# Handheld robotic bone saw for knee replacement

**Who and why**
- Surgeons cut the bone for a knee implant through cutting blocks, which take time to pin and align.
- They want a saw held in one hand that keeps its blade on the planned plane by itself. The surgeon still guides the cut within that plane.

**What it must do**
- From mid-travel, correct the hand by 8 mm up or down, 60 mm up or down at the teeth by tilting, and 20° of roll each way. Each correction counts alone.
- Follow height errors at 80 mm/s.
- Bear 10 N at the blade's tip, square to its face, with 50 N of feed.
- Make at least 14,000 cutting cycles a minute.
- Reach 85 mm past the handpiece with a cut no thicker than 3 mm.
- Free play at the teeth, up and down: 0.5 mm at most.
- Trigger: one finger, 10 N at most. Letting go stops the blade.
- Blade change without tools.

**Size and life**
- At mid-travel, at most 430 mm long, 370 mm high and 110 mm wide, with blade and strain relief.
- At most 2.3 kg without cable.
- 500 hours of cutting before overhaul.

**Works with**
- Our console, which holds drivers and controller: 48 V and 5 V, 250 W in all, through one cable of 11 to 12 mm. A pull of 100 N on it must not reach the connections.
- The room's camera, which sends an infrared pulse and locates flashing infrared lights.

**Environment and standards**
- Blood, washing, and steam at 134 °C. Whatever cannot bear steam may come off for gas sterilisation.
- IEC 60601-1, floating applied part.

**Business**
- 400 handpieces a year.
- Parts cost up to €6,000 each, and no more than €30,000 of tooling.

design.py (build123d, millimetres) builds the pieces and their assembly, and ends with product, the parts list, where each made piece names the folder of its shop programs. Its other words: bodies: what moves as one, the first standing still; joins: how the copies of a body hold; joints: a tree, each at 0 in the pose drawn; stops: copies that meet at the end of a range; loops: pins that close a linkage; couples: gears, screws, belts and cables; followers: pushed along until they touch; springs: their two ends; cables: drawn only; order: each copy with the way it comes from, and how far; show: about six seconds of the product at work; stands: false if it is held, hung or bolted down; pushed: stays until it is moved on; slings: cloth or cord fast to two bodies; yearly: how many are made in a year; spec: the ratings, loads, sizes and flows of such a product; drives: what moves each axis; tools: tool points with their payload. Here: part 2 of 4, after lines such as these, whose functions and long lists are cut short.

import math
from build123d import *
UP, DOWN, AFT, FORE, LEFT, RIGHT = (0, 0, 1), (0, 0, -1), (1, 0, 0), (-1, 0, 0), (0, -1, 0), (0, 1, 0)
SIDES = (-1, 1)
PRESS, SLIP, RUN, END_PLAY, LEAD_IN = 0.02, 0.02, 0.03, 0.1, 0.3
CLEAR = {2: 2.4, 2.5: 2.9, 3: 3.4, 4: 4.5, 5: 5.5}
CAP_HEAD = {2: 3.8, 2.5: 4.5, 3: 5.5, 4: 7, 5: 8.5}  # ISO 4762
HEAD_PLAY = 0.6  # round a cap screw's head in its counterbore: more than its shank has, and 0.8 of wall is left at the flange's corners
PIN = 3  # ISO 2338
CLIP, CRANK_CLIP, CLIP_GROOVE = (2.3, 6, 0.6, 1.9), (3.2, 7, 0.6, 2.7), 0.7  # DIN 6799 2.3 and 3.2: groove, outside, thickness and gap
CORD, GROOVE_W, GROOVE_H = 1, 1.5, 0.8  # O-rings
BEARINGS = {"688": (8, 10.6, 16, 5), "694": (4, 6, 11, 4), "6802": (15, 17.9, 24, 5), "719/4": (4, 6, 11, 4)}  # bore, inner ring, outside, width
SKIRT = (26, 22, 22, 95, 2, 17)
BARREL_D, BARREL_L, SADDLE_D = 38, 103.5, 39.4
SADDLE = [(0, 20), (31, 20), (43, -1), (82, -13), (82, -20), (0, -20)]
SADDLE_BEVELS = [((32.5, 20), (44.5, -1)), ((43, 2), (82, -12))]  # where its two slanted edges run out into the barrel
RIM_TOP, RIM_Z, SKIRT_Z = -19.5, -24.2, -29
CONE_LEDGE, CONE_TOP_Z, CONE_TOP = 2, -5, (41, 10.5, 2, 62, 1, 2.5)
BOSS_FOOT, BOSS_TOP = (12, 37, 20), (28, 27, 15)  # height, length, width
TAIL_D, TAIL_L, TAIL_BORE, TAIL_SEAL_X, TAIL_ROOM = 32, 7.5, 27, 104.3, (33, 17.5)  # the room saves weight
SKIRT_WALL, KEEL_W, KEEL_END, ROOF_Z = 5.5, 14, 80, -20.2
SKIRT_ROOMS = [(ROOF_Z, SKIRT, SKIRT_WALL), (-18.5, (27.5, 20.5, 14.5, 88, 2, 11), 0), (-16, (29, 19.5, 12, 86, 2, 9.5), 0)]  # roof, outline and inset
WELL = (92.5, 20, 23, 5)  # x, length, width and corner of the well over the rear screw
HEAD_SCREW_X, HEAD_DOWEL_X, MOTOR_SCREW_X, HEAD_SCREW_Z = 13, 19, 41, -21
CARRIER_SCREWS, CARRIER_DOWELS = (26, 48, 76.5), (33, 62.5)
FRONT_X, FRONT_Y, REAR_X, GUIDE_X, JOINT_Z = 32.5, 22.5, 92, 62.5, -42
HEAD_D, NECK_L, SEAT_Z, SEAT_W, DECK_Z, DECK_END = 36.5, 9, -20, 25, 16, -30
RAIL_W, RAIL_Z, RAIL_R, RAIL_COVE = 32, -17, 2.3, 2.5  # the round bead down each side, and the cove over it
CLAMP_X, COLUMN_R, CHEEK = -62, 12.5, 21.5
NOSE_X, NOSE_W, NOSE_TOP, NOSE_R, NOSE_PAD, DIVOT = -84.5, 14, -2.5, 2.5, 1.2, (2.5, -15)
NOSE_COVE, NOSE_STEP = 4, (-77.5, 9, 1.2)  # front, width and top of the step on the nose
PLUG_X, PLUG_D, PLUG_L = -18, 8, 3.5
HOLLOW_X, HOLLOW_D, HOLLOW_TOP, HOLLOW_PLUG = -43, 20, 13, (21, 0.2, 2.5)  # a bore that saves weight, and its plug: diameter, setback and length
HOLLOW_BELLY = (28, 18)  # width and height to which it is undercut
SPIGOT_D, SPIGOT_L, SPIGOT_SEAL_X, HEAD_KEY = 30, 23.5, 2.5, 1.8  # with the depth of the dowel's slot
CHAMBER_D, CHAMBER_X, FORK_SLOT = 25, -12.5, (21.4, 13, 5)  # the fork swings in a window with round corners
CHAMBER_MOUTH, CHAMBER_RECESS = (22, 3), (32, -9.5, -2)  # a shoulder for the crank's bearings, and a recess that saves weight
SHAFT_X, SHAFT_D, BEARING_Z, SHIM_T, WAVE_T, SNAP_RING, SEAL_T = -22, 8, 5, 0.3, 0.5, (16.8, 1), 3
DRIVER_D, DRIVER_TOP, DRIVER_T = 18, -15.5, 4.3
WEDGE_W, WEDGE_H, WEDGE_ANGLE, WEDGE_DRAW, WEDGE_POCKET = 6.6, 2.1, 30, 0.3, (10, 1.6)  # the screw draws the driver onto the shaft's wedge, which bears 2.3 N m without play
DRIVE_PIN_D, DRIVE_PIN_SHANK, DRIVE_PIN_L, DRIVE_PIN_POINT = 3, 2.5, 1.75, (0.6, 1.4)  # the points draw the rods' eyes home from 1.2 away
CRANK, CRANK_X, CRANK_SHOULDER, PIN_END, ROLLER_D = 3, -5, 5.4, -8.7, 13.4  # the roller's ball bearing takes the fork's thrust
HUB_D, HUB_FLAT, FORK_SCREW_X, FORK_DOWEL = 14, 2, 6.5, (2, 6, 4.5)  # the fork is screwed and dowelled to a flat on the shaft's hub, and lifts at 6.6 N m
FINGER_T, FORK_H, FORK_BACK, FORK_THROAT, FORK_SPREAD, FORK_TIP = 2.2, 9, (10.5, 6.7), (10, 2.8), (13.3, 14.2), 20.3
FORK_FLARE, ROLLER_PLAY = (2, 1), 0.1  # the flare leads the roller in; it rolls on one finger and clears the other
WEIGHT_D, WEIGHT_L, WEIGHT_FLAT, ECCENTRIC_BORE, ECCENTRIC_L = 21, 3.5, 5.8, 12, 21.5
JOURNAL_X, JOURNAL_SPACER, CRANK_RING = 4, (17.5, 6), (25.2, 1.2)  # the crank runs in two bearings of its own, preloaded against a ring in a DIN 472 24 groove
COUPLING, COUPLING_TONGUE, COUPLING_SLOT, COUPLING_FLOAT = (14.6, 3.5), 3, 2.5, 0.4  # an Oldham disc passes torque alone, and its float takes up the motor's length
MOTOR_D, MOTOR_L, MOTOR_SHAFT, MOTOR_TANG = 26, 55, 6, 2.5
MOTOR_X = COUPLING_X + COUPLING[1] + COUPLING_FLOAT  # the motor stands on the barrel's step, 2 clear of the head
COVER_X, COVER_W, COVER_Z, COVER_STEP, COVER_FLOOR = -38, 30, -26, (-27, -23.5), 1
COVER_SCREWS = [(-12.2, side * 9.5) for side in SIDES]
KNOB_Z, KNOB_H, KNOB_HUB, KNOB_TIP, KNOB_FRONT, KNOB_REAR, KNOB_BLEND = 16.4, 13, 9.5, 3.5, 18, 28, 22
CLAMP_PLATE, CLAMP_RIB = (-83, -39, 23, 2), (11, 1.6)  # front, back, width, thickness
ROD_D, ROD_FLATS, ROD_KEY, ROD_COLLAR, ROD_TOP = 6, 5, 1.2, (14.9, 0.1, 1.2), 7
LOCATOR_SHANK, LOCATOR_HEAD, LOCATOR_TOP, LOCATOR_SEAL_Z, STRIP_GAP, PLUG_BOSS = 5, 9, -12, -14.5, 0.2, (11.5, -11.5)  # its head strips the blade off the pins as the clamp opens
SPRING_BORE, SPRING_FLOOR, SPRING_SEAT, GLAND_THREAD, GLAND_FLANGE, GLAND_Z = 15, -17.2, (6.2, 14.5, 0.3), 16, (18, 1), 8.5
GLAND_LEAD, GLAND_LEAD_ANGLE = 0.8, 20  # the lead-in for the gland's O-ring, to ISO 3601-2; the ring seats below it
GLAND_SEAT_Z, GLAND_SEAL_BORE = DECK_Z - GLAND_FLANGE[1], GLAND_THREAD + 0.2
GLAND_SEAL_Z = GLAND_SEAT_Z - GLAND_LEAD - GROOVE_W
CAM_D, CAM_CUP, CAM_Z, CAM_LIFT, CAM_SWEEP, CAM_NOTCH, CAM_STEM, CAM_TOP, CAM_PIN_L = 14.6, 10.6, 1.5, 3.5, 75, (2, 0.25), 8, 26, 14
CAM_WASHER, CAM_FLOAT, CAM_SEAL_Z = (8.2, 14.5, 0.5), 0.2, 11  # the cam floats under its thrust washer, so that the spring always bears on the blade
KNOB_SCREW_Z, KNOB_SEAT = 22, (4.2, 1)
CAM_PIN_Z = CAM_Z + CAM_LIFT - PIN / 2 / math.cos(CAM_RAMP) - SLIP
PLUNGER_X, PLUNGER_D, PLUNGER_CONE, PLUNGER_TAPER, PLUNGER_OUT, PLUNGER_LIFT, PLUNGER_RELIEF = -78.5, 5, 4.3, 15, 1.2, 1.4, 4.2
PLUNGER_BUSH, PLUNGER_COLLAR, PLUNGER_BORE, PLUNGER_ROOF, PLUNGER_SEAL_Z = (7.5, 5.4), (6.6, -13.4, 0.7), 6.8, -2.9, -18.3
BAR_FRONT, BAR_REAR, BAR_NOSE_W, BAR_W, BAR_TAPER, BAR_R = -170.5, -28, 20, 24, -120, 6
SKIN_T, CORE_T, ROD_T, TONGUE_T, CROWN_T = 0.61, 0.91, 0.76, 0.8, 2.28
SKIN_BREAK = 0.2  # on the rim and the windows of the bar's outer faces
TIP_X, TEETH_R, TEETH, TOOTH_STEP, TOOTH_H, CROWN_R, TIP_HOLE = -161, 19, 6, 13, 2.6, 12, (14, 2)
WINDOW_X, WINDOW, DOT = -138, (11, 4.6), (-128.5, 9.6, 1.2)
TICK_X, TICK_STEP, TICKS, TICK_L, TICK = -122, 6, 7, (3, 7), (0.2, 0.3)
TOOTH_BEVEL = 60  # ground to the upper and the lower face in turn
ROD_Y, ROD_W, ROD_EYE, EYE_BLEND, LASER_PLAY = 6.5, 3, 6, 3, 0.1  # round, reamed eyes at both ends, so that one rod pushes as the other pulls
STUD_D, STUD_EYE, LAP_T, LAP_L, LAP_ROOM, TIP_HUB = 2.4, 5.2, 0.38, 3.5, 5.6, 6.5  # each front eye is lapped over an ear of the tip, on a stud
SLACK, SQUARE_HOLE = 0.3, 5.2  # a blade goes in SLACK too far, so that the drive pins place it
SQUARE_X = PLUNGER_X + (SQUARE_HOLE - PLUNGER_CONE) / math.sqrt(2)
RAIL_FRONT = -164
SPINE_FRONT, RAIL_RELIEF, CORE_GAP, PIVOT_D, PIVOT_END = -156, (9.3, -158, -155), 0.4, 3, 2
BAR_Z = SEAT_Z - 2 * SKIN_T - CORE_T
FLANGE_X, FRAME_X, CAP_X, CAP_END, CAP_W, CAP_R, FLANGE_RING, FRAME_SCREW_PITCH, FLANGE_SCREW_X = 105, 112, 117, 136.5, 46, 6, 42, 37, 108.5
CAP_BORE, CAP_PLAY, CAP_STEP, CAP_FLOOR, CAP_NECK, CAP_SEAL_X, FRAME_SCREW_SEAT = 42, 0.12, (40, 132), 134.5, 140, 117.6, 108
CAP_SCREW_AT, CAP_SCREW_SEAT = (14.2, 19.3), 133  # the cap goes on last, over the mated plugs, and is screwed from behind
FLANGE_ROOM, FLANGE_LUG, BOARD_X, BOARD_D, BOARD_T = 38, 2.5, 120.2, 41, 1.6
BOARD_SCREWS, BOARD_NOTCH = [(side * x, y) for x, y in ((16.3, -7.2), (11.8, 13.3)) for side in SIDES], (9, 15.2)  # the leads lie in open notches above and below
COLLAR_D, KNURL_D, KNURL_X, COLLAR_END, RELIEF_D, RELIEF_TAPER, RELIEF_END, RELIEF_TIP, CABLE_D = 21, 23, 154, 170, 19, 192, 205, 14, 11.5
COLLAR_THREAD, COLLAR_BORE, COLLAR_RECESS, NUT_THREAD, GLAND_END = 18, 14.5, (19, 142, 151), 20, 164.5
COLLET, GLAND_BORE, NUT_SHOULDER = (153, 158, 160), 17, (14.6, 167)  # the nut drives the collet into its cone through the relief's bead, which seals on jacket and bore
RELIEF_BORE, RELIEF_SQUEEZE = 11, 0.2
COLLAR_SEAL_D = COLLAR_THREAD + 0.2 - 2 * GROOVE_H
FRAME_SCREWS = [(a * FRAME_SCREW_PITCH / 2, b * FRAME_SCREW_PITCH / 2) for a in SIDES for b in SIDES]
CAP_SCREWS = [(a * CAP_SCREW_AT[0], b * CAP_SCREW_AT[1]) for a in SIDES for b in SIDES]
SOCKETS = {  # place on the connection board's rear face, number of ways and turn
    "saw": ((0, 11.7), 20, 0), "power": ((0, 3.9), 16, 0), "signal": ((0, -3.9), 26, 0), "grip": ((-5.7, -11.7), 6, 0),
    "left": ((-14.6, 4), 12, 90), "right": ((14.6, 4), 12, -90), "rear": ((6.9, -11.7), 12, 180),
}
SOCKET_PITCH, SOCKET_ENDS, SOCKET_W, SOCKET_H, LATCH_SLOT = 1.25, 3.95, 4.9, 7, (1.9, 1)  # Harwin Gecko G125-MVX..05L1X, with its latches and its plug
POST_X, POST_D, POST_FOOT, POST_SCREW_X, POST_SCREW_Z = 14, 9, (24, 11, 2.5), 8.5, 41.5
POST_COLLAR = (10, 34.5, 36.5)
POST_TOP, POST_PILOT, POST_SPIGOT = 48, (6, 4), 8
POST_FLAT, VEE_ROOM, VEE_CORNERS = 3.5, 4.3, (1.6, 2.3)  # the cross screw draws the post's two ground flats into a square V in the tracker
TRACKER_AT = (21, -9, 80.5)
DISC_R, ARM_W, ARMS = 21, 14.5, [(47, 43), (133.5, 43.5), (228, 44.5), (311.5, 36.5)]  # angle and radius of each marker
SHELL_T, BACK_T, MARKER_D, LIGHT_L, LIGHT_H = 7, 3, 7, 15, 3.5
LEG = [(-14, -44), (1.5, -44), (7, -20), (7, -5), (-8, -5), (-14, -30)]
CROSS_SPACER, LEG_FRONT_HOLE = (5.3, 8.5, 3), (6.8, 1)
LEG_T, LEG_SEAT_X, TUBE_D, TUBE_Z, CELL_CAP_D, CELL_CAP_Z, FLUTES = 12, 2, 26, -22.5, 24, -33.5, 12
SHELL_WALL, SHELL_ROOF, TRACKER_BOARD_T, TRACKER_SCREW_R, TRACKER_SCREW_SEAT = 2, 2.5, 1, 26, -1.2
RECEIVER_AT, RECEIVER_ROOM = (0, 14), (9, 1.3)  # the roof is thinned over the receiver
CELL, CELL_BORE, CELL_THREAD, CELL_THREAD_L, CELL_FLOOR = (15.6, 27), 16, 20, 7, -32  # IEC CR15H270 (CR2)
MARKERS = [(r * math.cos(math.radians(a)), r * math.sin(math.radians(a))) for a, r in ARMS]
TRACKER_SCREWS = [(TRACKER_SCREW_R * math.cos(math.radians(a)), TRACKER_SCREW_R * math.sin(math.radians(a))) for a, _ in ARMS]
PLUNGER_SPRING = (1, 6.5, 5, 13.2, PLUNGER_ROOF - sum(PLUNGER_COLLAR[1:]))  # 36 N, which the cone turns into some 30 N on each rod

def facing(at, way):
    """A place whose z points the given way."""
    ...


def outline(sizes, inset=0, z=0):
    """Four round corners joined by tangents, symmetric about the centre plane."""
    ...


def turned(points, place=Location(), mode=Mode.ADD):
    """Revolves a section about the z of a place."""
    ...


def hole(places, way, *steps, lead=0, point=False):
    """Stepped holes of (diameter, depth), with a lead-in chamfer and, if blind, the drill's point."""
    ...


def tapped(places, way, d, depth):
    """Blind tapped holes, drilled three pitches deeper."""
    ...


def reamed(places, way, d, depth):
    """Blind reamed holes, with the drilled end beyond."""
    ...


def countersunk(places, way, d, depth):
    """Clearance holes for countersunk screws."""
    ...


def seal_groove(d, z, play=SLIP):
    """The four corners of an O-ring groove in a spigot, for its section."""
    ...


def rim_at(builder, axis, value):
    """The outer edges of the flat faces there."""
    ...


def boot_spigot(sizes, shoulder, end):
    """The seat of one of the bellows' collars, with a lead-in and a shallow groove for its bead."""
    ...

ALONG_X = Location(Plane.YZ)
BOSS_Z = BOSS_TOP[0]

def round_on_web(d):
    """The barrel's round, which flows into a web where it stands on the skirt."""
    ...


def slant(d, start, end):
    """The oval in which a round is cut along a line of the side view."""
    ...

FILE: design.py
def make_barrel():
    tail_end, motor_end = BARREL_L + TAIL_L, MOTOR_X + MOTOR_L
    with BuildPart() as saddle:
        add(round_on_web(SADDLE_D))
        with BuildSketch(Plane.XZ):
            Polygon(*SADDLE[::-1], align=None)
        extrude(amount=SADDLE_D, both=True, mode=Mode.INTERSECT)
    with BuildPart() as bevels:
        for edge, run_out in zip((SADDLE[1:3], SADDLE[2:4]), SADDLE_BEVELS):
            loft([slant(SADDLE_D - 0.2, *edge), slant(BARREL_D - 0.2, *run_out)])
        with Locations((SADDLE[1][0] - 1, 0, 0)):
            Box(SADDLE[3][0] - SADDLE[1][0] + 1, SADDLE_D + 1, SADDLE_D + 1, align=(Align.MIN, Align.CENTER, Align.CENTER), mode=Mode.INTERSECT)
    with BuildPart() as boss:
        loft([Pos(length / 2, 0, z) * Face.make_rect(length, width) for z, length, width in (BOSS_FOOT, BOSS_TOP)])
        fillet(boss.edges().filter_by_position(Axis.Z, BOSS_FOOT[0] + 1, BOSS_Z + 1), 1.2)
    with BuildPart() as barrel:
        add([round_on_web(BARREL_D), saddle.part, bevels.part, boss.part])
        extrude(outline(SKIRT, z=RIM_Z), RIM_TOP - RIM_Z)
        loft([outline(SKIRT, CONE_LEDGE, RIM_TOP), outline(CONE_TOP, z=CONE_TOP_Z)])
        with Locations((BARREL_L, 0, -CAP_W / 2 - 0.3)):
            Box(CAP_W, CAP_W, CAP_W, align=(Align.MIN, Align.CENTER, Align.MIN), mode=Mode.SUBTRACT)
        turned([(0, BARREL_L), (TAIL_D - SLIP, BARREL_L), *seal_groove(TAIL_D, TAIL_SEAL_X), (TAIL_D - SLIP, tail_end - 0.5), (TAIL_D - SLIP - 1, tail_end), (0, tail_end)], ALONG_X)
        add(boot_spigot(SKIRT, RIM_Z, SKIRT_Z))
        hole([(0, 0, 0)], AFT, (SPIGOT_D, SPIGOT_L + 0.5), (MOTOR_D + SLIP, motor_end), (MOTOR_D - 4, motor_end + 3), lead=0.5)
        hole([(tail_end, 0, 0)], FORE, (TAIL_BORE, tail_end - motor_end - 3), lead=1)
        hole([(motor_end + 3, 0, 0)], AFT, TAIL_ROOM)
        for roof, sizes, inset in SKIRT_ROOMS:
            with BuildSketch(Plane.XY.offset(SKIRT_Z)) as room:
                add(outline(sizes, inset))
                RectangleRounded(2 * KEEL_END, KEEL_W, 5, mode=Mode.SUBTRACT)
                with Locations((BARREL_L - 1, 0)):
                    Rectangle(CAP_W, CAP_W, align=(Align.MIN, Align.CENTER), mode=Mode.SUBTRACT)
                fillet(room.vertices().filter_by(lambda v: abs(abs(v.Y) - KEEL_W / 2) < 1e-4 and v.X < FRONT_X or abs(v.X - BARREL_L + 1) < 1e-4), 5)
            extrude(amount=roof - SKIRT_Z, mode=Mode.SUBTRACT)
        with BuildSketch(Plane.XY.offset(ROOF_Z)):
            with Locations((WELL[0], 0)):
                RectangleRounded(*WELL[1:])
        extrude(amount=-ROOF_Z - 7, mode=Mode.SUBTRACT)
        hole([(HEAD_SCREW_X, 0, SKIRT_Z)], UP, (6.2, HEAD_SCREW_Z - SKIRT_Z), (CLEAR[3], -SKIRT_Z - 10))
        hole([(HEAD_DOWEL_X, 0, SKIRT_Z)], UP, (3.2, HEAD_SCREW_Z - SKIRT_Z), (2 - PRESS, -SKIRT_Z - 10))
        hole([(MOTOR_SCREW_X, 0, SKIRT_Z)], UP, (4.5, 7), (4, -SKIRT_Z - 10))
        tapped([(x, 0, SKIRT_Z) for x in CARRIER_SCREWS], UP, 3, 8)
        reamed([(x, 0, SKIRT_Z) for x in CARRIER_DOWELS], UP, PIN - PRESS, 5)
        with BuildSketch(Plane.XY.offset(BOSS_Z)):
            with Locations((POST_X, 0)):
                RectangleRounded(POST_FOOT[0] + 0.1, POST_FOOT[1] + 0.1, 2.55)
        extrude(amount=-POST_FOOT[2], mode=Mode.SUBTRACT)
        reamed([(POST_X, 0, BOSS_Z - POST_FOOT[2])], DOWN, POST_PILOT[0], POST_PILOT[1] + 0.5)
        tapped([(POST_X + side * POST_SCREW_X, 0, BOSS_Z - POST_FOOT[2]) for side in SIDES], DOWN, 2.5, 6.5)
        hole([(FLANGE_SCREW_X, 0, TAIL_D / 2)], DOWN, (3.6, 1))  # seat of the flange's set screw
    return barrel.part


STACK_TOP = BEARING_Z + BEARINGS["688"][3]
SNAP_Z = -STACK_TOP - 2 * SHIM_T - WAVE_T - SNAP_RING[1]
JOURNALS = [JOURNAL_X + k * (BEARINGS["6802"][3] + JOURNAL_SPACER[1]) for k in range(2)]
JOURNAL_END = JOURNALS[1] + BEARINGS["6802"][3]
CRANK_RING_X = JOURNAL_END + WAVE_T + SHIM_T


def make_saw_head():
    front, slope = CLAMP_X - COLUMN_R, math.radians(CHEEK)
    tangent = (CLAMP_X - COLUMN_R * math.sin(slope), COLUMN_R * math.cos(slope))
    wide = tangent[1] - tangent[0] * math.tan(slope)
    step_x, step_w, step_z = NOSE_STEP
    with BuildPart() as nose:
        with BuildSketch(Plane.XY.offset(SEAT_Z)) as plan:
            with Locations((NOSE_X, 0)):
                RectangleRounded(CLAMP_X - NOSE_X, NOSE_W, NOSE_R, align=(Align.MIN, Align.CENTER))
            with Locations((CLAMP_X, 0)):
                Circle(COLUMN_R - 0.05)
            fillet(plan.vertices().filter_by(lambda v: abs(abs(v.Y) - NOSE_W / 2) < 1e-4 and v.X > front), NOSE_COVE)
        extrude(amount=NOSE_TOP - SEAT_Z)
        fillet(rim_at(nose, Axis.Z, NOSE_TOP), 1)
        with BuildSketch(Plane.XY.offset(NOSE_TOP)):
            with Locations((NOSE_X + 1.5, 0)):
                RectangleRounded(CLAMP_X - NOSE_X - 3, NOSE_W - 3, 1.5, align=(Align.MIN, Align.CENTER))
        extrude(amount=NOSE_PAD)
        with BuildSketch(Plane.XY.offset(NOSE_TOP)):
            with Locations((step_x, 0)):
                RectangleRounded(CLAMP_X - step_x, step_w, 1.5, align=(Align.MIN, Align.CENTER))
        extrude(amount=step_z - NOSE_TOP)
        fillet(rim_at(nose, Axis.Z, step_z), 1)
    with BuildPart() as head:
        with BuildSketch(Plane.YZ.offset(-NECK_L)) as section:
            Circle(HEAD_D / 2)
            with Locations((0, RAIL_Z + RAIL_R)):
                Rectangle(RAIL_W - 2 * RAIL_R, RAIL_R, align=(Align.CENTER, Align.MAX))
                with GridLocations(RAIL_W - 2 * RAIL_R, 0, 2, 1):
                    Circle(RAIL_R)
            with Locations((0, SEAT_Z)):
                Rectangle(SEAT_W, -SEAT_Z, align=(Align.CENTER, Align.MIN))
            fillet(section.vertices().filter_by(lambda v: abs(math.hypot(v.X, v.Y) - HEAD_D / 2) < 1e-4 and v.Y < -1), RAIL_COVE)
        extrude(amount=front + NECK_L)
        turned([(0, -NECK_L), (HEAD_D, -NECK_L), (HEAD_D, 0), (0, 0)], ALONG_X)
        with BuildSketch():
            with BuildLine():
                ThreePointArc(tangent, (front, 0), (tangent[0], -tangent[1]))
                Polyline((tangent[0], -tangent[1]), (0, -wide), (0, wide), tangent)
            make_face()
        extrude(amount=HEAD_D, both=True, mode=Mode.INTERSECT)
        with BuildSketch(Plane.XZ):
            Polygon((front, DECK_Z), (DECK_END, DECK_Z), (DECK_END + 6, DECK_Z + 4), (front, DECK_Z + 4), align=None)
        extrude(amount=HEAD_D, both=True, mode=Mode.SUBTRACT)
        add(nose.part)
        turned([(0, 0), (SPIGOT_D - SLIP, 0), *seal_groove(SPIGOT_D, SPIGOT_SEAL_X), (SPIGOT_D - SLIP, SPIGOT_L - 0.5), (SPIGOT_D - SLIP - 1, SPIGOT_L), (0, SPIGOT_L)], ALONG_X)
        hole([(SPIGOT_L, 0, 0)], FORE, (BEARINGS["6802"][2], SPIGOT_L - JOURNAL_X), (CHAMBER_MOUTH[0], SPIGOT_L - CHAMBER_X), lead=LEAD_IN)
        hole([(CRANK_RING_X - 0.1, 0, 0)], AFT, (CRANK_RING[0], CRANK_RING[1] + 0.1))
        for d, start, end in ((CHAMBER_D, CHAMBER_X, CHAMBER_MOUTH[1]), CHAMBER_RECESS):
            hole([(start, 0, 0)], AFT, (d, end - start))
        with BuildSketch(Plane.YZ.offset(CHAMBER_X)):
            RectangleRounded(*FORK_SLOT)
        extrude(amount=SHAFT_X - CHAMBER_X, mode=Mode.SUBTRACT)
        hole([(SHAFT_X, 0, SEAT_Z)], UP, (DRIVER_D + 1, DRIVER_TOP + 0.3 - SEAT_Z), (BEARINGS["688"][2], STACK_TOP - SEAT_Z), (13, STACK_TOP + 0.5 - SEAT_Z))
        hole([(SHAFT_X, 0, SNAP_Z - 0.1)], UP, (SNAP_RING[0], SNAP_RING[1] + 0.1))  # groove for DIN 472 16
        hole([(PLUG_X, 0, HEAD_D / 2)], DOWN, (PLUG_D, PLUG_L), (PLUG_D - 2, HEAD_D / 4))
        hole([(CLAMP_X, 0, DECK_Z)], DOWN, (GLAND_FLANGE[0] + 0.2, GLAND_FLANGE[1]), (GLAND_SEAL_BORE, DECK_Z - GLAND_SEAL_Z), (GLAND_THREAD, DECK_Z - GLAND_Z + 1.5),
             (SPRING_BORE, DECK_Z - SPRING_FLOOR), (ROD_D + 2 * GROOVE_H, DECK_Z - SPRING_FLOOR + GROOVE_W), (ROD_D, DECK_Z - SEAT_Z))
        mouth = GLAND_SEAL_BORE + 2 * GLAND_LEAD * math.tan(math.radians(GLAND_LEAD_ANGLE))
        turned([(0, 0), (mouth, 0), (GLAND_SEAL_BORE, GLAND_LEAD), (0, GLAND_LEAD)], facing((CLAMP_X, 0, GLAND_SEAT_Z), DOWN), Mode.SUBTRACT)
        hole([(HOLLOW_X, 0, SEAT_Z)], UP, (HOLLOW_PLUG[0], sum(HOLLOW_PLUG[1:])), (HOLLOW_D, HOLLOW_TOP - SEAT_Z))
        with BuildSketch():
            with Locations((HOLLOW_X, 0)):
                SlotOverall(HOLLOW_BELLY[0], HOLLOW_D - 1, rotation=90)
        extrude(amount=HOLLOW_BELLY[1] / 2, both=True, mode=Mode.SUBTRACT)
        hole([(PLUNGER_X, 0, SEAT_Z)], UP, PLUNGER_BUSH, (PLUNGER_BORE, PLUNGER_ROOF - SEAT_Z), lead=LEAD_IN)
        tapped([(x, y, SEAT_Z) for x, y in COVER_SCREWS], UP, 2.5, 5)
        hole([(HEAD_SCREW_X, 0, -SPIGOT_D / 2)], UP, (3, 5))
        with BuildSketch(Plane.XY.offset(-SPIGOT_D / 2)):
            SlotCenterPoint((SPIGOT_L, 0), (HEAD_DOWEL_X - 0.5, 0), 2 + 2 * SLIP)
        extrude(amount=HEAD_KEY, mode=Mode.SUBTRACT)  # the head slides on and off its dowel
        turned([(0, 0), (DIVOT[0], 0), (0, DIVOT[0] / 2)], facing((NOSE_X, 0, DIVOT[1]), AFT), Mode.SUBTRACT)  # check point for the probe
    return head.part


def make_head_plug():
    with BuildPart() as plug:
        turned([(0, 0), (PLUG_D - 0.6, 0), (PLUG_D + RUN, 0.5), (PLUG_D + RUN, PLUG_L), (PLUG_D - 0.6, PLUG_L + 0.3), (0, PLUG_L + 0.3)])
    return plug.part


def make_hollow_plug():
    """Its boss guides the locating pin."""
    d, low, (boss, top) = HOLLOW_PLUG[0] + 0.05, SEAT_Z + HOLLOW_PLUG[1], PLUG_BOSS
    high = low + HOLLOW_PLUG[2]
    with BuildPart() as plug:
        turned([(0, low), (d, low), (d, high - LEAD_IN), (d - 2 * LEAD_IN, high), (boss, high), (boss, top), (0, top)])
        hole([(0, 0, low)], UP, (LOCATOR_HEAD, top - low), lead=LEAD_IN)
    return plug.part


ROLLER_W = BEARINGS["694"][3]
CLIP_X = CRANK_X - ROLLER_W / 2 - CLIP_GROOVE


def make_eccentric():
    """The motor's axis is z, and the crank pin stands toward +y. At rated power the fork's 135 N put 280 N on the front bearing, which lasts 850 hours of cutting; the roller's lasts 700."""
    pin, journal, shoulder, root = BEARINGS["694"][0], BEARINGS["6802"][0], JOURNAL_SPACER[0], CRANK_X + ROLLER_W / 2
    with BuildPart() as eccentric:
        turned([(0, 0), (WEIGHT_D, 0), (WEIGHT_D, WEIGHT_L), (shoulder, WEIGHT_L), (shoulder, JOURNAL_X), (journal, JOURNAL_X), (journal, ECCENTRIC_L - 0.5), (journal - 1, ECCENTRIC_L), (0, ECCENTRIC_L)])
        with BuildSketch():
            with Locations((0, WEIGHT_FLAT)):
                Rectangle(WEIGHT_D, WEIGHT_D, align=(Align.CENTER, Align.MIN))
        extrude(amount=WEIGHT_L, mode=Mode.SUBTRACT)  # what is left balances the crank with its bearing and roller
        turned([(0, 0), (CRANK_SHOULDER, 0), (CRANK_SHOULDER, root), (pin, root), (pin, CLIP_X + CLIP_GROOVE), (CRANK_CLIP[0], CLIP_X + CLIP_GROOVE), (CRANK_CLIP[0], CLIP_X), (pin, CLIP_X),
                (pin, PIN_END + LEAD_IN), (pin - 2 * LEAD_IN, PIN_END), (0, PIN_END)], Pos(0, CRANK))
        hole([(0, 0, ECCENTRIC_L)], DOWN, (ECCENTRIC_BORE, ECCENTRIC_L - JOURNAL_X - 2))
        with Locations((0, 0, ECCENTRIC_L)):
            Box(WEIGHT_D, COUPLING_TONGUE, COUPLING_SLOT, align=(Align.CENTER, Align.CENTER, Align.MAX), mode=Mode.SUBTRACT)
    return eccentric.part


def make_coupling_disc():
    """Its tongue lies in the crank's slot, and the motor's tang in its own slot, at right angles."""
    d, length = COUPLING
    tongue = COUPLING_SLOT - 2 * END_PLAY
    with BuildPart() as coupling:
        turned([(0, -tongue), (d, -tongue), (d, length), (0, length)])
        with Locations(*[(0, side * (d + COUPLING_TONGUE - RUN) / 2) for side in SIDES]):
            Box(d, d, tongue, align=(Align.CENTER, Align.CENTER, Align.MAX), mode=Mode.SUBTRACT)
        with Locations((0, 0, length)):
            Box(MOTOR_TANG + RUN, d, COUPLING_SLOT, align=(Align.CENTER, Align.CENTER, Align.MAX), mode=Mode.SUBTRACT)
        chamfer(coupling.edges().filter_by(Axis.Y).group_by(Axis.Z)[-1], LEAD_IN)
    return coupling.part


def make_roller():
    with BuildPart() as roller:
        Sphere(ROLLER_D / 2)
        Box(ROLLER_D, ROLLER_D, ROLLER_W, mode=Mode.INTERSECT)
        hole([(0, 0, ROLLER_W / 2)], DOWN, (BEARINGS["694"][2] - PRESS / 2, ROLLER_W), lead=LEAD_IN)
    return roller.part


def make_fork():
    """The roller rolls up and down between the fingers' flat faces."""
    inside, outside, (flare_l, flare), (pin, pin_l, pin_y) = (ROLLER_D + ROLLER_PLAY) / 2, ROLLER_D / 2 + FINGER_T, FORK_FLARE, FORK_DOWEL
    with BuildPart() as fork:
        with BuildSketch() as plan:
            half = [(HUB_FLAT, FORK_BACK[1]), FORK_BACK, (FORK_SPREAD[0], outside), (FORK_TIP, outside), (FORK_TIP, inside + flare), (FORK_TIP - flare_l, inside), (FORK_SPREAD[1], inside), FORK_THROAT]
            Polygon(*[(x, -y) for x, y in half], *half[::-1], align=None)
            fillet(plan.vertices().filter_by(lambda v: any(abs(v.X - x) < 1e-4 for x in (FORK_THROAT[0], FORK_SPREAD[1], FORK_BACK[0]))), 1.7)
        extrude(amount=FORK_H / 2, both=True)
        hole([(FORK_TIP, 0, 0)], FORE, (CAP_HEAD[4] + 0.4, FORK_TIP - FORK_SCREW_X), (CLEAR[4], FORK_TIP))
        reamed([(HUB_FLAT, side * pin_y, 0) for side in SIDES], AFT, pin - PRESS, pin_l / 2)
    return fork.part


WEDGE_SLOPE = math.tan(math.radians(WEDGE_ANGLE))
wedge_width = lambda depth: WEDGE_W - 2 * depth * WEDGE_SLOPE  # below the driver's top


def make_upright_shaft():
    """Both bearings are pressed against its hub on the bench, each by its inner ring."""
    end, land, shoulder, (pin, pin_l, pin_y) = DRIVER_TOP - WEDGE_H, SHAFT_D - SLIP, BEARINGS["688"][1], FORK_DOWEL
    with BuildPart() as shaft:
        hub = [(SHAFT_D, BEARING_Z), (shoulder, BEARING_Z), (shoulder, FORK_H / 2), (HUB_D, FORK_H / 2)]
        turned([(0, end), (land - 2 * LEAD_IN, end), (land, end + LEAD_IN), (land, -STACK_TOP), (SHAFT_D, -STACK_TOP), *[(d, -z) for d, z in hub], *hub[::-1],
                (SHAFT_D, STACK_TOP - 0.5), (SHAFT_D - 1, STACK_TOP), (0, STACK_TOP)])
        with BuildSketch(Plane.YZ.offset(-SHAFT_D)):
            root = DRIVER_TOP + WEDGE_DRAW
            Polygon((wedge_width(WEDGE_H) / 2, end), (SHAFT_D, end), (SHAFT_D, root), (wedge_width(-WEDGE_DRAW) / 2, root), align=None)
            mirror(about=Plane.YZ)
        extrude(amount=2 * SHAFT_D, mode=Mode.SUBTRACT)
        with Locations((HUB_FLAT, 0, 0)):
            Box(HUB_D, HUB_D, FORK_H + END_PLAY, align=(Align.MIN, Align.CENTER, Align.CENTER), mode=Mode.SUBTRACT)
        hole([(HUB_FLAT, 0, 0)], FORE, (4, HUB_D))
        reamed([(HUB_FLAT, side * pin_y, 0) for side in SIDES], FORE, pin + SLIP, pin_l / 2 + 0.3)
        tapped([(0, 0, end)], UP, 3, 6.5)
    return shaft.part


def make_driver():
    with BuildPart() as driver:
        Cylinder(DRIVER_D / 2, DRIVER_T, align=(Align.CENTER, Align.CENTER, Align.MAX))
        depth = WEDGE_H + WEDGE_DRAW
        with BuildSketch(Plane.XY.offset(-depth)):
            RectangleRounded(WEDGE_POCKET[0], wedge_width(depth), WEDGE_POCKET[1])
        extrude(amount=depth, taper=-WEDGE_ANGLE, mode=Mode.SUBTRACT)
        countersunk([(0, 0, -DRIVER_T)], UP, 3, DRIVER_T)
        hole([(0, side * ROD_Y, -DRIVER_T) for side in SIDES], UP, (DRIVE_PIN_SHANK - PRESS, DRIVER_T))
    return driver.part


def make_drive_pin():
    """From its shoulder."""
    (point, point_l), top = DRIVE_PIN_POINT, DRIVER_T - LEAD_IN
    with BuildPart() as pin:
        turned([(0, top), (DRIVE_PIN_SHANK - 2 * LEAD_IN, top), (DRIVE_PIN_SHANK, top - LEAD_IN), (DRIVE_PIN_SHANK, 0), (DRIVE_PIN_D, 0), (DRIVE_PIN_D, -DRIVE_PIN_L),
                (point, -DRIVE_PIN_L - point_l), (0, -DRIVE_PIN_L - point_l)])
    return pin.part


def make_driver_cover():
    step_x, step_z = COVER_STEP
    with BuildPart() as cover:
        with BuildSketch(Plane.XZ):
            Polygon((COVER_X, RAIL_Z), (COVER_X, step_z), (step_x - 3, step_z), (step_x, COVER_Z), (-NECK_L, COVER_Z), (-NECK_L, RAIL_Z), align=None)
        extrude(amount=COVER_W / 2, both=True)
        chamfer(cover.edges().filter_by(Axis.Z).filter_by_position(Axis.X, COVER_X, COVER_X + 1), 1)
        with Locations((0, 0, SEAT_Z)):
            Box(-2 * COVER_X, SEAT_W + END_PLAY, -SEAT_Z, align=(Align.CENTER, Align.CENTER, Align.MIN), mode=Mode.SUBTRACT)
        with BuildSketch(Plane.XY.offset(SEAT_Z)):
            with Locations((COVER_SCREWS[0][0] - 3.5, 0)):
                RectangleRounded(-2 * COVER_X, SEAT_W + END_PLAY, 3.3, align=(Align.MAX, Align.CENTER))
        extrude(amount=COVER_Z + COVER_FLOOR - SEAT_Z, mode=Mode.SUBTRACT)
        with Locations((step_x, 0, SEAT_Z)):
            Box(-COVER_X, SEAT_W + END_PLAY, -SEAT_Z, align=(Align.MAX, Align.CENTER, Align.CENTER), mode=Mode.SUBTRACT)
        countersunk([(x, y, COVER_Z) for x, y in COVER_SCREWS], UP, 2.5, SEAT_Z - COVER_Z)
    return cover.part


# Blade clamp

ROD_END = BAR_Z - ROD_KEY
CLAMP_Z = BAR_Z - CLAMP_PLATE[3] - CLAMP_RIB[1]
CAM_BACK = GLAND_Z - CAM_WASHER[2] - CAM_FLOAT
GLAND_SEAL_D = GLAND_SEAL_BORE - 2 * GROOVE_H


def make_coupling_rod():
    d, (collar, collar_z, collar_t) = ROD_D - RUN, ROD_COLLAR
    with BuildPart() as rod:
        turned([(0, ROD_END), (d - 0.6, ROD_END), (d, ROD_END + 0.3), (d, collar_z), (collar, collar_z), (collar, collar_z + collar_t), (d, collar_z + collar_t), (d, ROD_TOP - 0.5), (d - 1, ROD_TOP), (0, ROD_TOP)])
        with Locations(*[(0, side * (ROD_FLATS / 2 + 1), ROD_END) for side in SIDES]):
            Box(ROD_D, 2, 2 * ROD_KEY + 0.4, mode=Mode.SUBTRACT)
        tapped([(0, 0, ROD_END)], UP, 3, 6.5)
        hole([(-ROD_D / 2, 0, CAM_PIN_Z)], AFT, (PIN - PRESS, ROD_D))
    return rod.part


def make_clamp_plate():
    front, back, width, thickness = CLAMP_PLATE
    with BuildPart() as plate:
        with BuildSketch(Plane.XY.offset(BAR_Z)):
            with Locations(((front + back) / 2, 0)):
                RectangleRounded(back - front, width, 2)
        extrude(amount=-thickness)
        with BuildSketch(Plane.XY.offset(CLAMP_Z)):
            with Locations((front, 0)):
                RectangleRounded(back - front, CLAMP_RIB[0], 2, align=(Align.MIN, Align.CENTER))
        extrude(amount=CLAMP_RIB[1])
        with BuildSketch(Plane.XY.offset(BAR_Z)):
            with Locations((CLAMP_X, 0)):
                RectangleRounded(ROD_D + 2, ROD_FLATS + 0.04, 1.7)
        extrude(amount=-ROD_KEY, mode=Mode.SUBTRACT)
        countersunk([(CLAMP_X, 0, CLAMP_Z)], UP, 3, BAR_Z - CLAMP_Z)
        hole([(HOLLOW_X, 0, BAR_Z)], DOWN, (LOCATOR_SHANK - PRESS, BAR_Z - CLAMP_Z))
        hole([(PLUNGER_X, 0, BAR_Z)], DOWN, (PLUNGER_RELIEF, BAR_Z - CLAMP_Z))
    return plate.part


def make_locating_pin():
    head, under = LOCATOR_HEAD - RUN, SEAT_Z + STRIP_GAP
    with BuildPart() as pin:
        turned([(0, CLAMP_Z), (LOCATOR_SHANK - 2 * LEAD_IN, CLAMP_Z), (LOCATOR_SHANK, CLAMP_Z + LEAD_IN), (LOCATOR_SHANK, BAR_Z), (ROD_D, BAR_Z), (ROD_D, under), (head - 1, under), (head, under + 0.5),
                *seal_groove(LOCATOR_HEAD, LOCATOR_SEAL_Z, RUN), (head, LOCATOR_TOP - LEAD_IN), (head - 2 * LEAD_IN, LOCATOR_TOP), (0, LOCATOR_TOP)])
    return pin.part

def make_plunger():
    """Its upper end guides the spring, and stops against the bore's roof."""
    slope, stem, (collar, collar_z, collar_t) = 2 * math.tan(math.radians(PLUNGER_TAPER)), PLUNGER_D - RUN, PLUNGER_COLLAR
    guide, top = PLUNGER_SPRING[1] - 2 * PLUNGER_SPRING[0] - 0.3, PLUNGER_ROOF - PLUNGER_LIFT
    with BuildPart() as plunger:
        turned([(0, SEAT_Z - PLUNGER_OUT), (PLUNGER_CONE - slope * PLUNGER_OUT, SEAT_Z - PLUNGER_OUT), (stem, SEAT_Z + (stem - PLUNGER_CONE) / slope), *seal_groove(PLUNGER_D, PLUNGER_SEAL_Z, RUN),
                (stem, collar_z), (collar, collar_z), (collar, collar_z + collar_t), (guide, collar_z + collar_t), (guide, top - 0.5), (guide - 1, top), (0, top)])
    return plunger.part


def make_plunger_bush():
    """Its bore closes by RUN as it is pressed in."""
    d, length = PLUNGER_BUSH[0] + 2 * PRESS, PLUNGER_BUSH[1]
    with BuildPart() as bush:
        turned([(0, 0), (d, 0), (d, length - 0.2), (d - 0.4, length), (0, length)])
        hole([(0, 0, length)], DOWN, (PLUNGER_D + RUN, length), lead=LEAD_IN)
    return bush.part


def cam_ramp(hand):
    """The room under one helical ramp, which falls from the valley on the x axis."""
    pitch = CAM_LIFT * 360 / CAM_SWEEP
    inner, outer = (Edge.make_helix(pitch, CAM_LIFT, d / 2, (0, 0, CAM_Z + CAM_LIFT), DOWN, lefthand=hand < 0) for d in (CAM_CUP - 1, CAM_D + 1))
    return Solid.extrude(Face.make_surface_from_curves(inner, outer), (0, 0, -2 * CAM_LIFT))


def make_clamp_cam():
    stem = CAM_STEM - RUN
    with BuildPart() as cam:
        turned([(0, CAM_Z), (CAM_D, CAM_Z), (CAM_D, CAM_BACK), (stem, CAM_BACK), *seal_groove(CAM_STEM, CAM_SEAL_Z, RUN), (stem, CAM_TOP - 0.5), (stem - 1, CAM_TOP), (0, CAM_TOP)])
        hole([(0, 0, CAM_Z)], UP, (CAM_CUP, CAM_LIFT + 0.5), (ROD_D + 0.2, ROD_TOP - CAM_Z + 0.5))
        for hand in SIDES:
            with PolarLocations(0, 2):
                add(cam_ramp(hand), mode=Mode.SUBTRACT)
        with Locations((0, 0, CAM_Z + CAM_NOTCH[1] - CAM_NOTCH[0])):
            Cylinder(CAM_NOTCH[0], 2 * CAM_D, rotation=(90, 0, 0), mode=Mode.SUBTRACT)  # holds the clamp open
        hole([(0, CAM_STEM / 2, KNOB_SCREW_Z)], LEFT, KNOB_SEAT)
    return cam.part


def make_cam_gland():
    flange, land = GLAND_FLANGE[0], GLAND_SEAL_Z + GROOVE_W
    with BuildPart() as gland:
        turned([(CAM_STEM, DECK_Z), (flange, DECK_Z), (flange, GLAND_SEAT_Z), (GLAND_THREAD, GLAND_SEAT_Z), (GLAND_THREAD, land), (GLAND_SEAL_D, land), (GLAND_SEAL_D, GLAND_SEAL_Z),
                (GLAND_THREAD, GLAND_SEAL_Z), (GLAND_THREAD, GLAND_Z + 0.7), (GLAND_THREAD - 1.4, GLAND_Z), (CAM_STEM + 2 * LEAD_IN, GLAND_Z), (CAM_STEM, GLAND_Z + LEAD_IN)])
        hole([(side * 6.5, 0, DECK_Z) for side in SIDES], DOWN, (1.6, 1))  # for a pin spanner
    return gland.part


def make_wing_knob():
    with BuildPart() as knob:
        with BuildSketch(Plane.XY.offset(KNOB_Z)) as plan:
            Circle(KNOB_HUB)
            with Locations(((KNOB_REAR - KNOB_FRONT) / 2, 0)):
                SlotCenterToCenter(KNOB_REAR + KNOB_FRONT, 2 * KNOB_TIP)
            roots = plan.vertices().filter_by(lambda v: abs(math.hypot(v.X, v.Y) - KNOB_HUB) < 1e-4 and abs(abs(v.Y) - KNOB_TIP) < 1e-4)
            fillet(roots.filter_by(lambda v: v.X > 0), 2 * KNOB_BLEND)
            fillet(plan.vertices().filter_by(lambda v: abs(math.hypot(v.X, v.Y) - KNOB_HUB) < 1e-4 and abs(abs(v.Y) - KNOB_TIP) < 1e-4), KNOB_BLEND / 2)
        extrude(amount=KNOB_H)
        fillet(rim_at(knob, Axis.Z, KNOB_Z + KNOB_H), 1)
        chamfer(rim_at(knob, Axis.Z, KNOB_Z), 0.4)
        with BuildSketch(Plane.XY.offset(KNOB_Z)):
            for tip in (KNOB_REAR, -KNOB_FRONT):
                start = math.copysign(KNOB_HUB + 1.5, tip)
                SlotCenterPoint(((start + tip) / 2, 0), (tip, 0), 2 * KNOB_TIP - 2)
        extrude(amount=KNOB_H - 2, mode=Mode.SUBTRACT)  # hollow wings
        hole([(0, 0, KNOB_Z)], UP, (CAM_STEM, CAM_TOP - KNOB_Z + 0.3), (CAM_STEM - 0.2, CAM_TOP - KNOB_Z + 0.9), lead=LEAD_IN)
        hole([(0, KNOB_HUB, KNOB_SCREW_Z)], LEFT, (4, KNOB_HUB))  # for a set screw on the far side
    return knob.part


# Blade


def bar_outline():
    with BuildSketch() as bar:
        half = [(BAR_FRONT, BAR_NOSE_W / 2), (BAR_TAPER, BAR_W / 2), (BAR_REAR - 2, BAR_W / 2), (BAR_REAR, BAR_W / 2 - 1)]
        Polygon(*[(x, -y) for x, y in half], *half[::-1], align=None)
        fillet(bar.vertices().group_by(Axis.X)[0], BAR_R)
        SlotCenterPoint((BAR_REAR, 0), (CLAMP_X - SLACK, 0), ROD_D + LASER_PLAY, mode=Mode.SUBTRACT)
        with Locations((BAR_REAR, 0)):
            Rectangle(ROD_D, ROD_D, rotation=45, mode=Mode.SUBTRACT)
        with Locations((SQUARE_X, 0)):
            RectangleRounded(SQUARE_HOLE, SQUARE_HOLE, 0.8, rotation=45, mode=Mode.SUBTRACT)
    return bar.sketch


def blade_plate(outward, ticks=()):
    with BuildPart() as plate:
        extrude(bar_outline(), SKIN_T)
        with BuildSketch():
            with Locations((TIP_X, 0)):
                Circle((PIVOT_END + SLIP) / 2)
            with Locations(*[(WINDOW_X, side * ROD_Y) for side in SIDES]):
                SlotOverall(*WINDOW)
                RectangleRounded(WINDOW[0] / 2, WINDOW[1], 0.5, align=(Align.MIN, Align.CENTER))
            with Locations(*[(DOT[0], side * DOT[1]) for side in SIDES]):
                Circle(DOT[2] / 2)
        extrude(amount=SKIN_T, mode=Mode.SUBTRACT)
        outside = plate.faces().sort_by(Axis((0, 0, 0), outward))[-1]
        windows = outside.inner_wires().sort_by(SortBy.LENGTH)[-2:]
        rim = [edge for edge in outside.outer_wire().edges() if abs(edge.center().Y) > ROD_D or edge.center().X < BAR_TAPER]
        chamfer(rim + [edge for window in windows for edge in window.edges()], SKIN_BREAK)
        for x, y, length in ticks:
            with Locations((x, y, SKIN_T)):
                Box(TICK[0], length, TICK[1], align=(Align.CENTER, Align.MAX, Align.MAX), mode=Mode.SUBTRACT)
    return plate.part


DEPTH_TICKS = [(TICK_X + k * TICK_STEP, BAR_W / 2 - 1, TICK_L[k % 2]) for k in range(TICKS)]


def make_top_plate():
    return blade_plate(UP, DEPTH_TICKS)


def make_bottom_plate():
    return blade_plate(DOWN)


def blade_core(corners):
    """What lies of the bar's outline within these corners."""
    with BuildPart() as strip:
        with BuildSketch():
            Polygon(*corners, align=None)
            add(bar_outline(), mode=Mode.INTERSECT)
        extrude(amount=CORE_T)
    return strip.part


def make_blade_rail():
    """It runs on past the tip's ear, and closes the bar's flank up to the nose."""
    y, (relief_y, start, end) = ROD_Y + ROD_W / 2 + CORE_GAP, RAIL_RELIEF
    return blade_core([(RAIL_FRONT, relief_y), (start, relief_y), (end, y), (0, y), (0, BAR_W), (RAIL_FRONT, BAR_W)])


def make_blade_spine():
    half = ROD_Y - ROD_W / 2 - CORE_GAP
    return blade_core([(SPINE_FRONT, -half), (0, -half), (0, half), (SPINE_FRONT, half)])


def make_drive_rod():
    with BuildPart() as rod:
        with BuildSketch() as plan:
            with Locations((TIP_X, 0)):
                Rectangle(SHAFT_X - TIP_X, ROD_W, align=(Align.MIN, Align.CENTER))
                Circle(STUD_EYE / 2)
            with Locations((SHAFT_X, 0)):
                Circle(ROD_EYE / 2)
            fillet(plan.vertices().filter_by(lambda v: abs(abs(v.Y) - ROD_W / 2) < 1e-4), EYE_BLEND)
        extrude(amount=ROD_T)
        with Locations((TIP_X, 0)):
            Box(2 * LAP_L, ROD_EYE, ROD_T - LAP_T, align=(Align.CENTER, Align.CENTER, Align.MIN), mode=Mode.SUBTRACT)
        for x, d in ((TIP_X, STUD_D), (SHAFT_X, DRIVE_PIN_D + RUN)):
            hole([(x, 0, 0)], UP, (d, ROD_T))
    return rod.part


def on_tip(radius, angle):
    return (-radius * math.cos(math.radians(angle)), radius * math.sin(math.radians(angle)))


TOOTH_LINE = [on_tip(TEETH_R - TOOTH_H * (k % 2 == 0), (k - TEETH) * TOOTH_STEP / 2) for k in range(2 * TEETH + 1)]


def tip_blank(teeth=TOOTH_LINE):
    """The tip before its teeth are ground; the top plate keeps the rods' eyes on its studs."""
    with BuildPart() as tip:
        with BuildSketch():
            SlotCenterToCenter(2 * ROD_Y, STUD_EYE, rotation=90)
            Circle(TIP_HUB / 2)
            shoulder = on_tip(CROWN_R, TEETH * TOOTH_STEP / 2 - 4)
            Polygon((0, -ROD_Y - 1.5), (0, ROD_Y + 1.5), (-6, 5.5), shoulder, *teeth[::-1], (shoulder[0], -shoulder[1]), (-6, -5.5), align=None)
            Circle((PIVOT_D + END_PLAY + SLIP) / 2, mode=Mode.SUBTRACT)
            with Locations((-TIP_HOLE[0], 0)):
                Circle(TIP_HOLE[1] / 2, mode=Mode.SUBTRACT)
        extrude(amount=CROWN_T / 2, both=True)
        for side in SIDES:
            hole([(0, 0, side * TONGUE_T / 2)], (0, 0, side), (2 * CROWN_R, CROWN_T))
        with BuildSketch(Plane.XY.offset(LAP_T - TONGUE_T / 2)):
            for side in SIDES:
                SlotCenterPoint((LAP_L, side * ROD_Y), (0, side * ROD_Y), LAP_ROOM)
                with Locations((0, side * ROD_Y)):
                    Circle((STUD_D - END_PLAY - SLIP) / 2, mode=Mode.SUBTRACT)
        extrude(amount=TONGUE_T, mode=Mode.SUBTRACT)
    return tip.part


FLANKS = [(TOOTH_LINE[k], TOOTH_LINE[k + 1], SIDES[k // 2 % 2]) for k in range(2 * TEETH)]  # ends, and the face that has the cutting edge


def make_toothed_tip():
    setback = CROWN_T / math.tan(math.radians(TOOTH_BEVEL))
    with BuildPart() as tip:
        add(tip_blank())
        for start, end, side in FLANKS:
            along = Vector(end) - Vector(start)
            with BuildSketch(Plane(start, x_dir=along.cross(Vector(UP)), z_dir=-along)):
                Polygon((0, side * CROWN_T / 2), (0, -side * CROWN_T / 2), (setback, -side * CROWN_T / 2), align=None)
            extrude(amount=along.length, dir=along, mode=Mode.SUBTRACT)
    return tip.part


def make_tip_pivot():
    """Its shoulders space the plates, and its ends are welded into both."""
    with BuildPart() as pivot:
        turned([(0, 0), (PIVOT_END, 0), (PIVOT_END, SKIN_T), (PIVOT_D, SKIN_T), (PIVOT_D, SKIN_T + CORE_T), (PIVOT_END, SKIN_T + CORE_T), (PIVOT_END, SEAT_Z - BAR_Z), (0, SEAT_Z - BAR_Z)])
    return pivot.part


# Rear cap and cable: z runs rearward along the barrel


def cap_square(start, end):
    """A length of the square that flange, frame and cap share."""
    with BuildSketch(Plane.XY.offset(start), mode=Mode.PRIVATE) as square:
        RectangleRounded(CAP_W, CAP_W, CAP_R)
    extrude(square.sketch, end - start)


def make_rear_flange():
    spigot = CAP_BORE - CAP_PLAY
    with BuildPart() as flange:
        cap_square(FLANGE_X, FRAME_X)
        chamfer(rim_at(flange, Axis.Z, FLANGE_X), 0.5)
        turned([(0, BARREL_L), (FLANGE_RING - 1.2, BARREL_L), (FLANGE_RING, BARREL_L + 0.6), (FLANGE_RING, FLANGE_X), (0, FLANGE_X)])
        turned([(0, FRAME_X), (spigot, FRAME_X), *seal_groove(CAP_BORE, CAP_SEAL_X, CAP_PLAY), (spigot, BOARD_X - 0.5), (spigot - 1, BOARD_X), (0, BOARD_X)])
        hole([(0, 0, BARREL_L)], UP, (TAIL_D, FRAME_X - BARREL_L), lead=0.5)
        with BuildSketch(Plane.XY.offset(FRAME_X)) as room:
            Circle(FLANGE_ROOM / 2)
            with Locations(*BOARD_SCREWS):
                Circle(FLANGE_LUG, mode=Mode.SUBTRACT)
            fillet(room.vertices().filter_by(lambda v: abs(math.hypot(v.X, v.Y) - FLANGE_ROOM / 2) < 1e-4 and abs(v.Y) > 1), FLANGE_LUG)
        extrude(amount=BOARD_X - FRAME_X, mode=Mode.SUBTRACT)  # for the leads, the board's parts and its sockets' pins
        hole([(x, y, FLANGE_X) for x, y in FRAME_SCREWS], UP, (CAP_HEAD[3] + HEAD_PLAY, FRAME_SCREW_SEAT - FLANGE_X), (CLEAR[3], FRAME_X - FLANGE_X))
        tapped([(x, y, BOARD_X) for x, y in BOARD_SCREWS], DOWN, 2, 4.5)
        hole([(0, CAP_W / 2, FLANGE_SCREW_X)], LEFT, (3, CAP_W / 4))
    return flange.part


def make_cap_frame():
    """It takes the flange's screws from the front, and the cap's from behind."""
    with BuildPart() as frame:
        cap_square(FRAME_X, CAP_X)
        hole([(0, 0, FRAME_X)], UP, (CAP_BORE, CAP_X - FRAME_X), lead=LEAD_IN)
        for d, places in ((3, FRAME_SCREWS), (2.5, CAP_SCREWS)):
            hole([(x, y, FRAME_X) for x, y in places], UP, (d, CAP_X - FRAME_X))
    return frame.part


def make_rear_cap():
    with BuildPart() as cap:
        cap_square(CAP_X, CAP_END)
        fillet(rim_at(cap, Axis.Z, CAP_END), 1)
        turned([(0, CAP_END), (COLLAR_D, CAP_END), (COLLAR_D, CAP_NECK), (0, CAP_NECK)])
        hole([(0, 0, CAP_X)], UP, (CAP_BORE, CAP_STEP[1] - CAP_X), (CAP_STEP[0], CAP_FLOOR - CAP_X), lead=0.5)
        hole([(0, 0, CAP_NECK)], DOWN, (COLLAR_THREAD + 0.2, GROOVE_W), (COLLAR_THREAD, CAP_NECK - CAP_FLOOR), lead=LEAD_IN)
        hole([(x, y, CAP_END) for x, y in CAP_SCREWS], DOWN, (CAP_HEAD[2.5] + HEAD_PLAY, CAP_END - CAP_SCREW_SEAT), (CLEAR[2.5], CAP_END - CAP_X))
    return cap.part


def make_cable_collar():
    (recess, recess_start, recess_end), (cone_start, cone_end, _) = COLLAR_RECESS, COLLET
    start, seal_x, neck_x = CAP_FLOOR, CAP_NECK - GROOVE_W, KNURL_X - 0.5
    with BuildPart() as collar:
        turned([(COLLAR_BORE + 1, start), (COLLAR_THREAD - 1.4, start), (COLLAR_THREAD, start + 0.7), (COLLAR_THREAD, seal_x), (COLLAR_SEAL_D, seal_x), (COLLAR_SEAL_D, CAP_NECK),
                (COLLAR_D, CAP_NECK), (COLLAR_D, neck_x), (NUT_THREAD - 1.4, neck_x), (NUT_THREAD - 1.4, neck_x + 2), (NUT_THREAD, neck_x + 2), (NUT_THREAD, GLAND_END - 0.7), (NUT_THREAD - 1.4, GLAND_END),
                (GLAND_BORE + 0.6, GLAND_END), (GLAND_BORE, GLAND_END - 0.6), (GLAND_BORE, cone_end), (COLLAR_BORE, cone_start), (COLLAR_BORE, recess_end), (recess, recess_end), (recess, recess_start),
                (COLLAR_BORE, recess_start), (COLLAR_BORE, start + 0.5)])
    return collar.part


def make_collar_nut():
    lip, lip_x = NUT_SHOULDER
    with BuildPart() as nut:
        turned([(NUT_THREAD, KNURL_X), (KNURL_D - 1.6, KNURL_X), (KNURL_D, KNURL_X + 0.8), (KNURL_D, COLLAR_END - 1.5), (KNURL_D - 3, COLLAR_END), (lip, COLLAR_END), (lip, lip_x),
                (NUT_THREAD - 1, lip_x), (NUT_THREAD - 1, GLAND_END + 0.7), (NUT_THREAD, GLAND_END + 0.7)])
    return nut.part


def make_strain_relief():
    (lip, lip_x), start = NUT_SHOULDER, COLLET[2] - RELIEF_SQUEEZE
    bead, neck, back = GLAND_BORE + 2 * RELIEF_SQUEEZE, lip + RELIEF_SQUEEZE, lip_x + RELIEF_SQUEEZE
    with BuildPart() as relief:
        with BuildSketch(Plane.XZ):
            with BuildLine():
                Polyline((RELIEF_TIP / 2, RELIEF_END), (RELIEF_BORE / 2, RELIEF_END), (RELIEF_BORE / 2, start), (bead / 2 - 1, start), (bead / 2, start + 1.5), (bead / 2, back),
                         (neck / 2, back), (neck / 2, COLLAR_END), (RELIEF_D / 2, COLLAR_END), (RELIEF_D / 2, RELIEF_TAPER))
                TangentArc((RELIEF_D / 2, RELIEF_TAPER), (RELIEF_TIP / 2, RELIEF_END), tangent=(0, 1))
            make_face()
        revolve(axis=Axis.Z)
    return relief.part


def make_connection_board():
    with BuildPart() as board:
        with BuildSketch():
            Circle(BOARD_D / 2)
            with Locations(*BOARD_SCREWS):
                Circle(1.1, mode=Mode.SUBTRACT)
            width, floor = BOARD_NOTCH
            with GridLocations(0, 2 * floor + width, 1, 2):
                RectangleRounded(width, width, 1.5, mode=Mode.SUBTRACT)
            for at, ways, turn in SOCKETS.values():
                with Locations(Pos(at) * Rot(0, 0, turn)):
                    with GridLocations((ways / 2 + 1) * SOCKET_PITCH, 0, 2, 1):
                        SlotOverall(*LATCH_SLOT, rotation=90, mode=Mode.SUBTRACT)
        extrude(amount=BOARD_T)
    return board.part


# Tracker


def make_tracker_post():
    length, width, thickness = POST_FOOT
    spigot, (pilot, pilot_l), top = POST_SPIGOT, POST_PILOT, POST_TOP - BOSS_Z
    collar, under, seat = POST_COLLAR[0], POST_COLLAR[1] - BOSS_Z, POST_COLLAR[2] - BOSS_Z
    with BuildPart() as piece:
        with BuildSketch():
            RectangleRounded(length, width, 2.5)
        extrude(amount=-thickness)
        end = -thickness - pilot_l
        turned([(0, end), (pilot - SLIP - 1, end), (pilot - SLIP, end + 0.5), (pilot - SLIP, 0), (POST_D, 0), (POST_D, under), (collar, under), (collar, seat), (spigot, seat),
                (spigot, top - 0.5), (spigot - 1, top), (0, top)])
        with Locations(*[Rot(0, 0, side * 45) * Pos(POST_FLAT, 0, seat) for side in SIDES]):
            Box(POST_D, POST_D, top, align=(Align.MIN, Align.CENTER, Align.MIN), mode=Mode.SUBTRACT)
        countersunk([(side * POST_SCREW_X, 0, 0) for side in SIDES], DOWN, 2.5, thickness)
        hole([(POST_D / 2, 0, POST_SCREW_Z - BOSS_Z)], FORE, (5, POST_D))
    return piece.part


def cross_outline(inset=0):
    with BuildSketch() as cross:
        Circle(DISC_R - inset)
        for marker in MARKERS:
            SlotCenterPoint((marker[0] / 2, marker[1] / 2), marker, ARM_W - 2 * inset)
        fillet(cross.vertices().filter_by(lambda v: abs(math.hypot(v.X, v.Y) - DISC_R + inset) < 1e-4 and abs(v.Y) > 1), 2.5 + inset)
    return cross.sketch


def light_outline(play=0):
    """The strip of wall, along the upper rear arm and over its end, that the light guide takes."""
    angle, radius = ARMS[0]
    with BuildSketch() as strip:
        with Locations(Rot(0, 0, angle) * Pos(radius - LIGHT_L + ARM_W / 2 - 4 - play, 1.5 - play)):
            Rectangle(2 * LIGHT_L, ARM_W, align=Align.MIN)
        add(cross_outline(-play), mode=Mode.INTERSECT)
        add(cross_outline(SHELL_WALL + play), mode=Mode.SUBTRACT)
    return strip.sketch


def vee_outline():
    """About the post: two walls for its flats, and room in front of it."""
    with BuildSketch() as vee:
        with Locations(((POST_FLAT - VEE_ROOM) / math.sqrt(2), 0)):
            Rectangle(POST_FLAT + VEE_ROOM, POST_FLAT + VEE_ROOM, rotation=45)
        apex, side = VEE_CORNERS
        fillet(vee.vertices().group_by(Axis.X)[0], VEE_ROOM)
        fillet(vee.vertices().sort_by(lambda v: abs(v.Y))[-2:], side)
        fillet(vee.vertices().group_by(Axis.X)[-1], apex)
    return vee.sketch


VEE_AT, VEE_DEPTH = Plane((POST_X - TRACKER_AT[0], LEG[0][1], TRACKER_AT[1]), x_dir=AFT, z_dir=RIGHT), POST_TOP - POST_COLLAR[2] + 0.3


def make_tracker_body():
    screw = (POST_SCREW_Z - TRACKER_AT[2], TRACKER_AT[1])
    with BuildPart() as body:
        extrude(cross_outline(), -BACK_T)
        with BuildSketch(Plane.XY.offset(-BACK_T)) as leg:
            Polygon(*LEG, align=None)
            fillet(leg.vertices().group_by(Axis.Y)[0], 1.5)
            Circle(TUBE_D / 2)
            fillet(leg.vertices().filter_by(lambda v: abs(math.hypot(v.X, v.Y) - TUBE_D / 2) < 1e-4 and v.Y < -1), 2.5)
        extrude(amount=LEG_T, dir=DOWN)
        turned([(0, -BACK_T), (TUBE_D, -BACK_T), (TUBE_D, TUBE_Z + 0.5), (TUBE_D - 1, TUBE_Z), (0, TUBE_Z)], Rot(0, 0, -90))
        hole([(0, 0, TUBE_Z)], UP, (CELL_THREAD + 0.2, 2), (CELL_THREAD, CELL_THREAD_L + 1.5), (CELL_THREAD - 1, CELL_THREAD_L + 3.5), (CELL_BORE, -TUBE_Z), lead=LEAD_IN)
        extrude(VEE_AT * vee_outline(), VEE_DEPTH, mode=Mode.SUBTRACT)
        chamfer(body.faces().sort_by(Axis.Y)[0].inner_wires()[0].edges(), LEAD_IN)
        hole([(LEG_SEAT_X + 5, *screw)], FORE, (9.2, 5), (CLEAR[5], LEG_SEAT_X + 5 - LEG[0][0]))
        hole([(LEG[0][0], *screw)], AFT, LEG_FRONT_HOLE)
        hole([(x, y, -BACK_T) for x, y in TRACKER_SCREWS], UP, (4.6, BACK_T + TRACKER_SCREW_SEAT), (CLEAR[2], BACK_T))
    return body.part


def make_tracker_cover():
    """Black to the eye and clear to infrared, so that the camera's pulse reaches the receiver through it."""
    with BuildPart() as cover:
        extrude(cross_outline(), SHELL_T)
        fillet(rim_at(cover, Axis.Z, SHELL_T), 1)
        extrude(cross_outline(SHELL_WALL), SHELL_T - SHELL_ROOF, mode=Mode.SUBTRACT)
        extrude(light_outline(0.1), LIGHT_H, mode=Mode.SUBTRACT)
        with BuildSketch(Plane.XY.offset(TRACKER_BOARD_T)):
            with Locations(*TRACKER_SCREWS):
                Circle(2.6)
        extrude(amount=SHELL_T - SHELL_ROOF - TRACKER_BOARD_T)
        hole([(x, y, TRACKER_BOARD_T) for x, y in TRACKER_SCREWS], UP, (1.7, 4.9))
        hole([(x, y, SHELL_T) for x, y in MARKERS], DOWN, (MARKER_D + 0.1, SHELL_ROOF), lead=0.8)
        hole([(*RECEIVER_AT, SHELL_T - SHELL_ROOF)], UP, RECEIVER_ROOM)
    return cover.part


def make_light_guide():
    with BuildPart() as guide:
        extrude(light_outline(), LIGHT_H)
    return guide.part


def make_tracker_board():
    with BuildPart() as board:
        extrude(cross_outline(SHELL_WALL + 0.4), TRACKER_BOARD_T)
        hole([(x, y, 0) for x, y in TRACKER_SCREWS], UP, (CLEAR[2], TRACKER_BOARD_T))
    return board.part
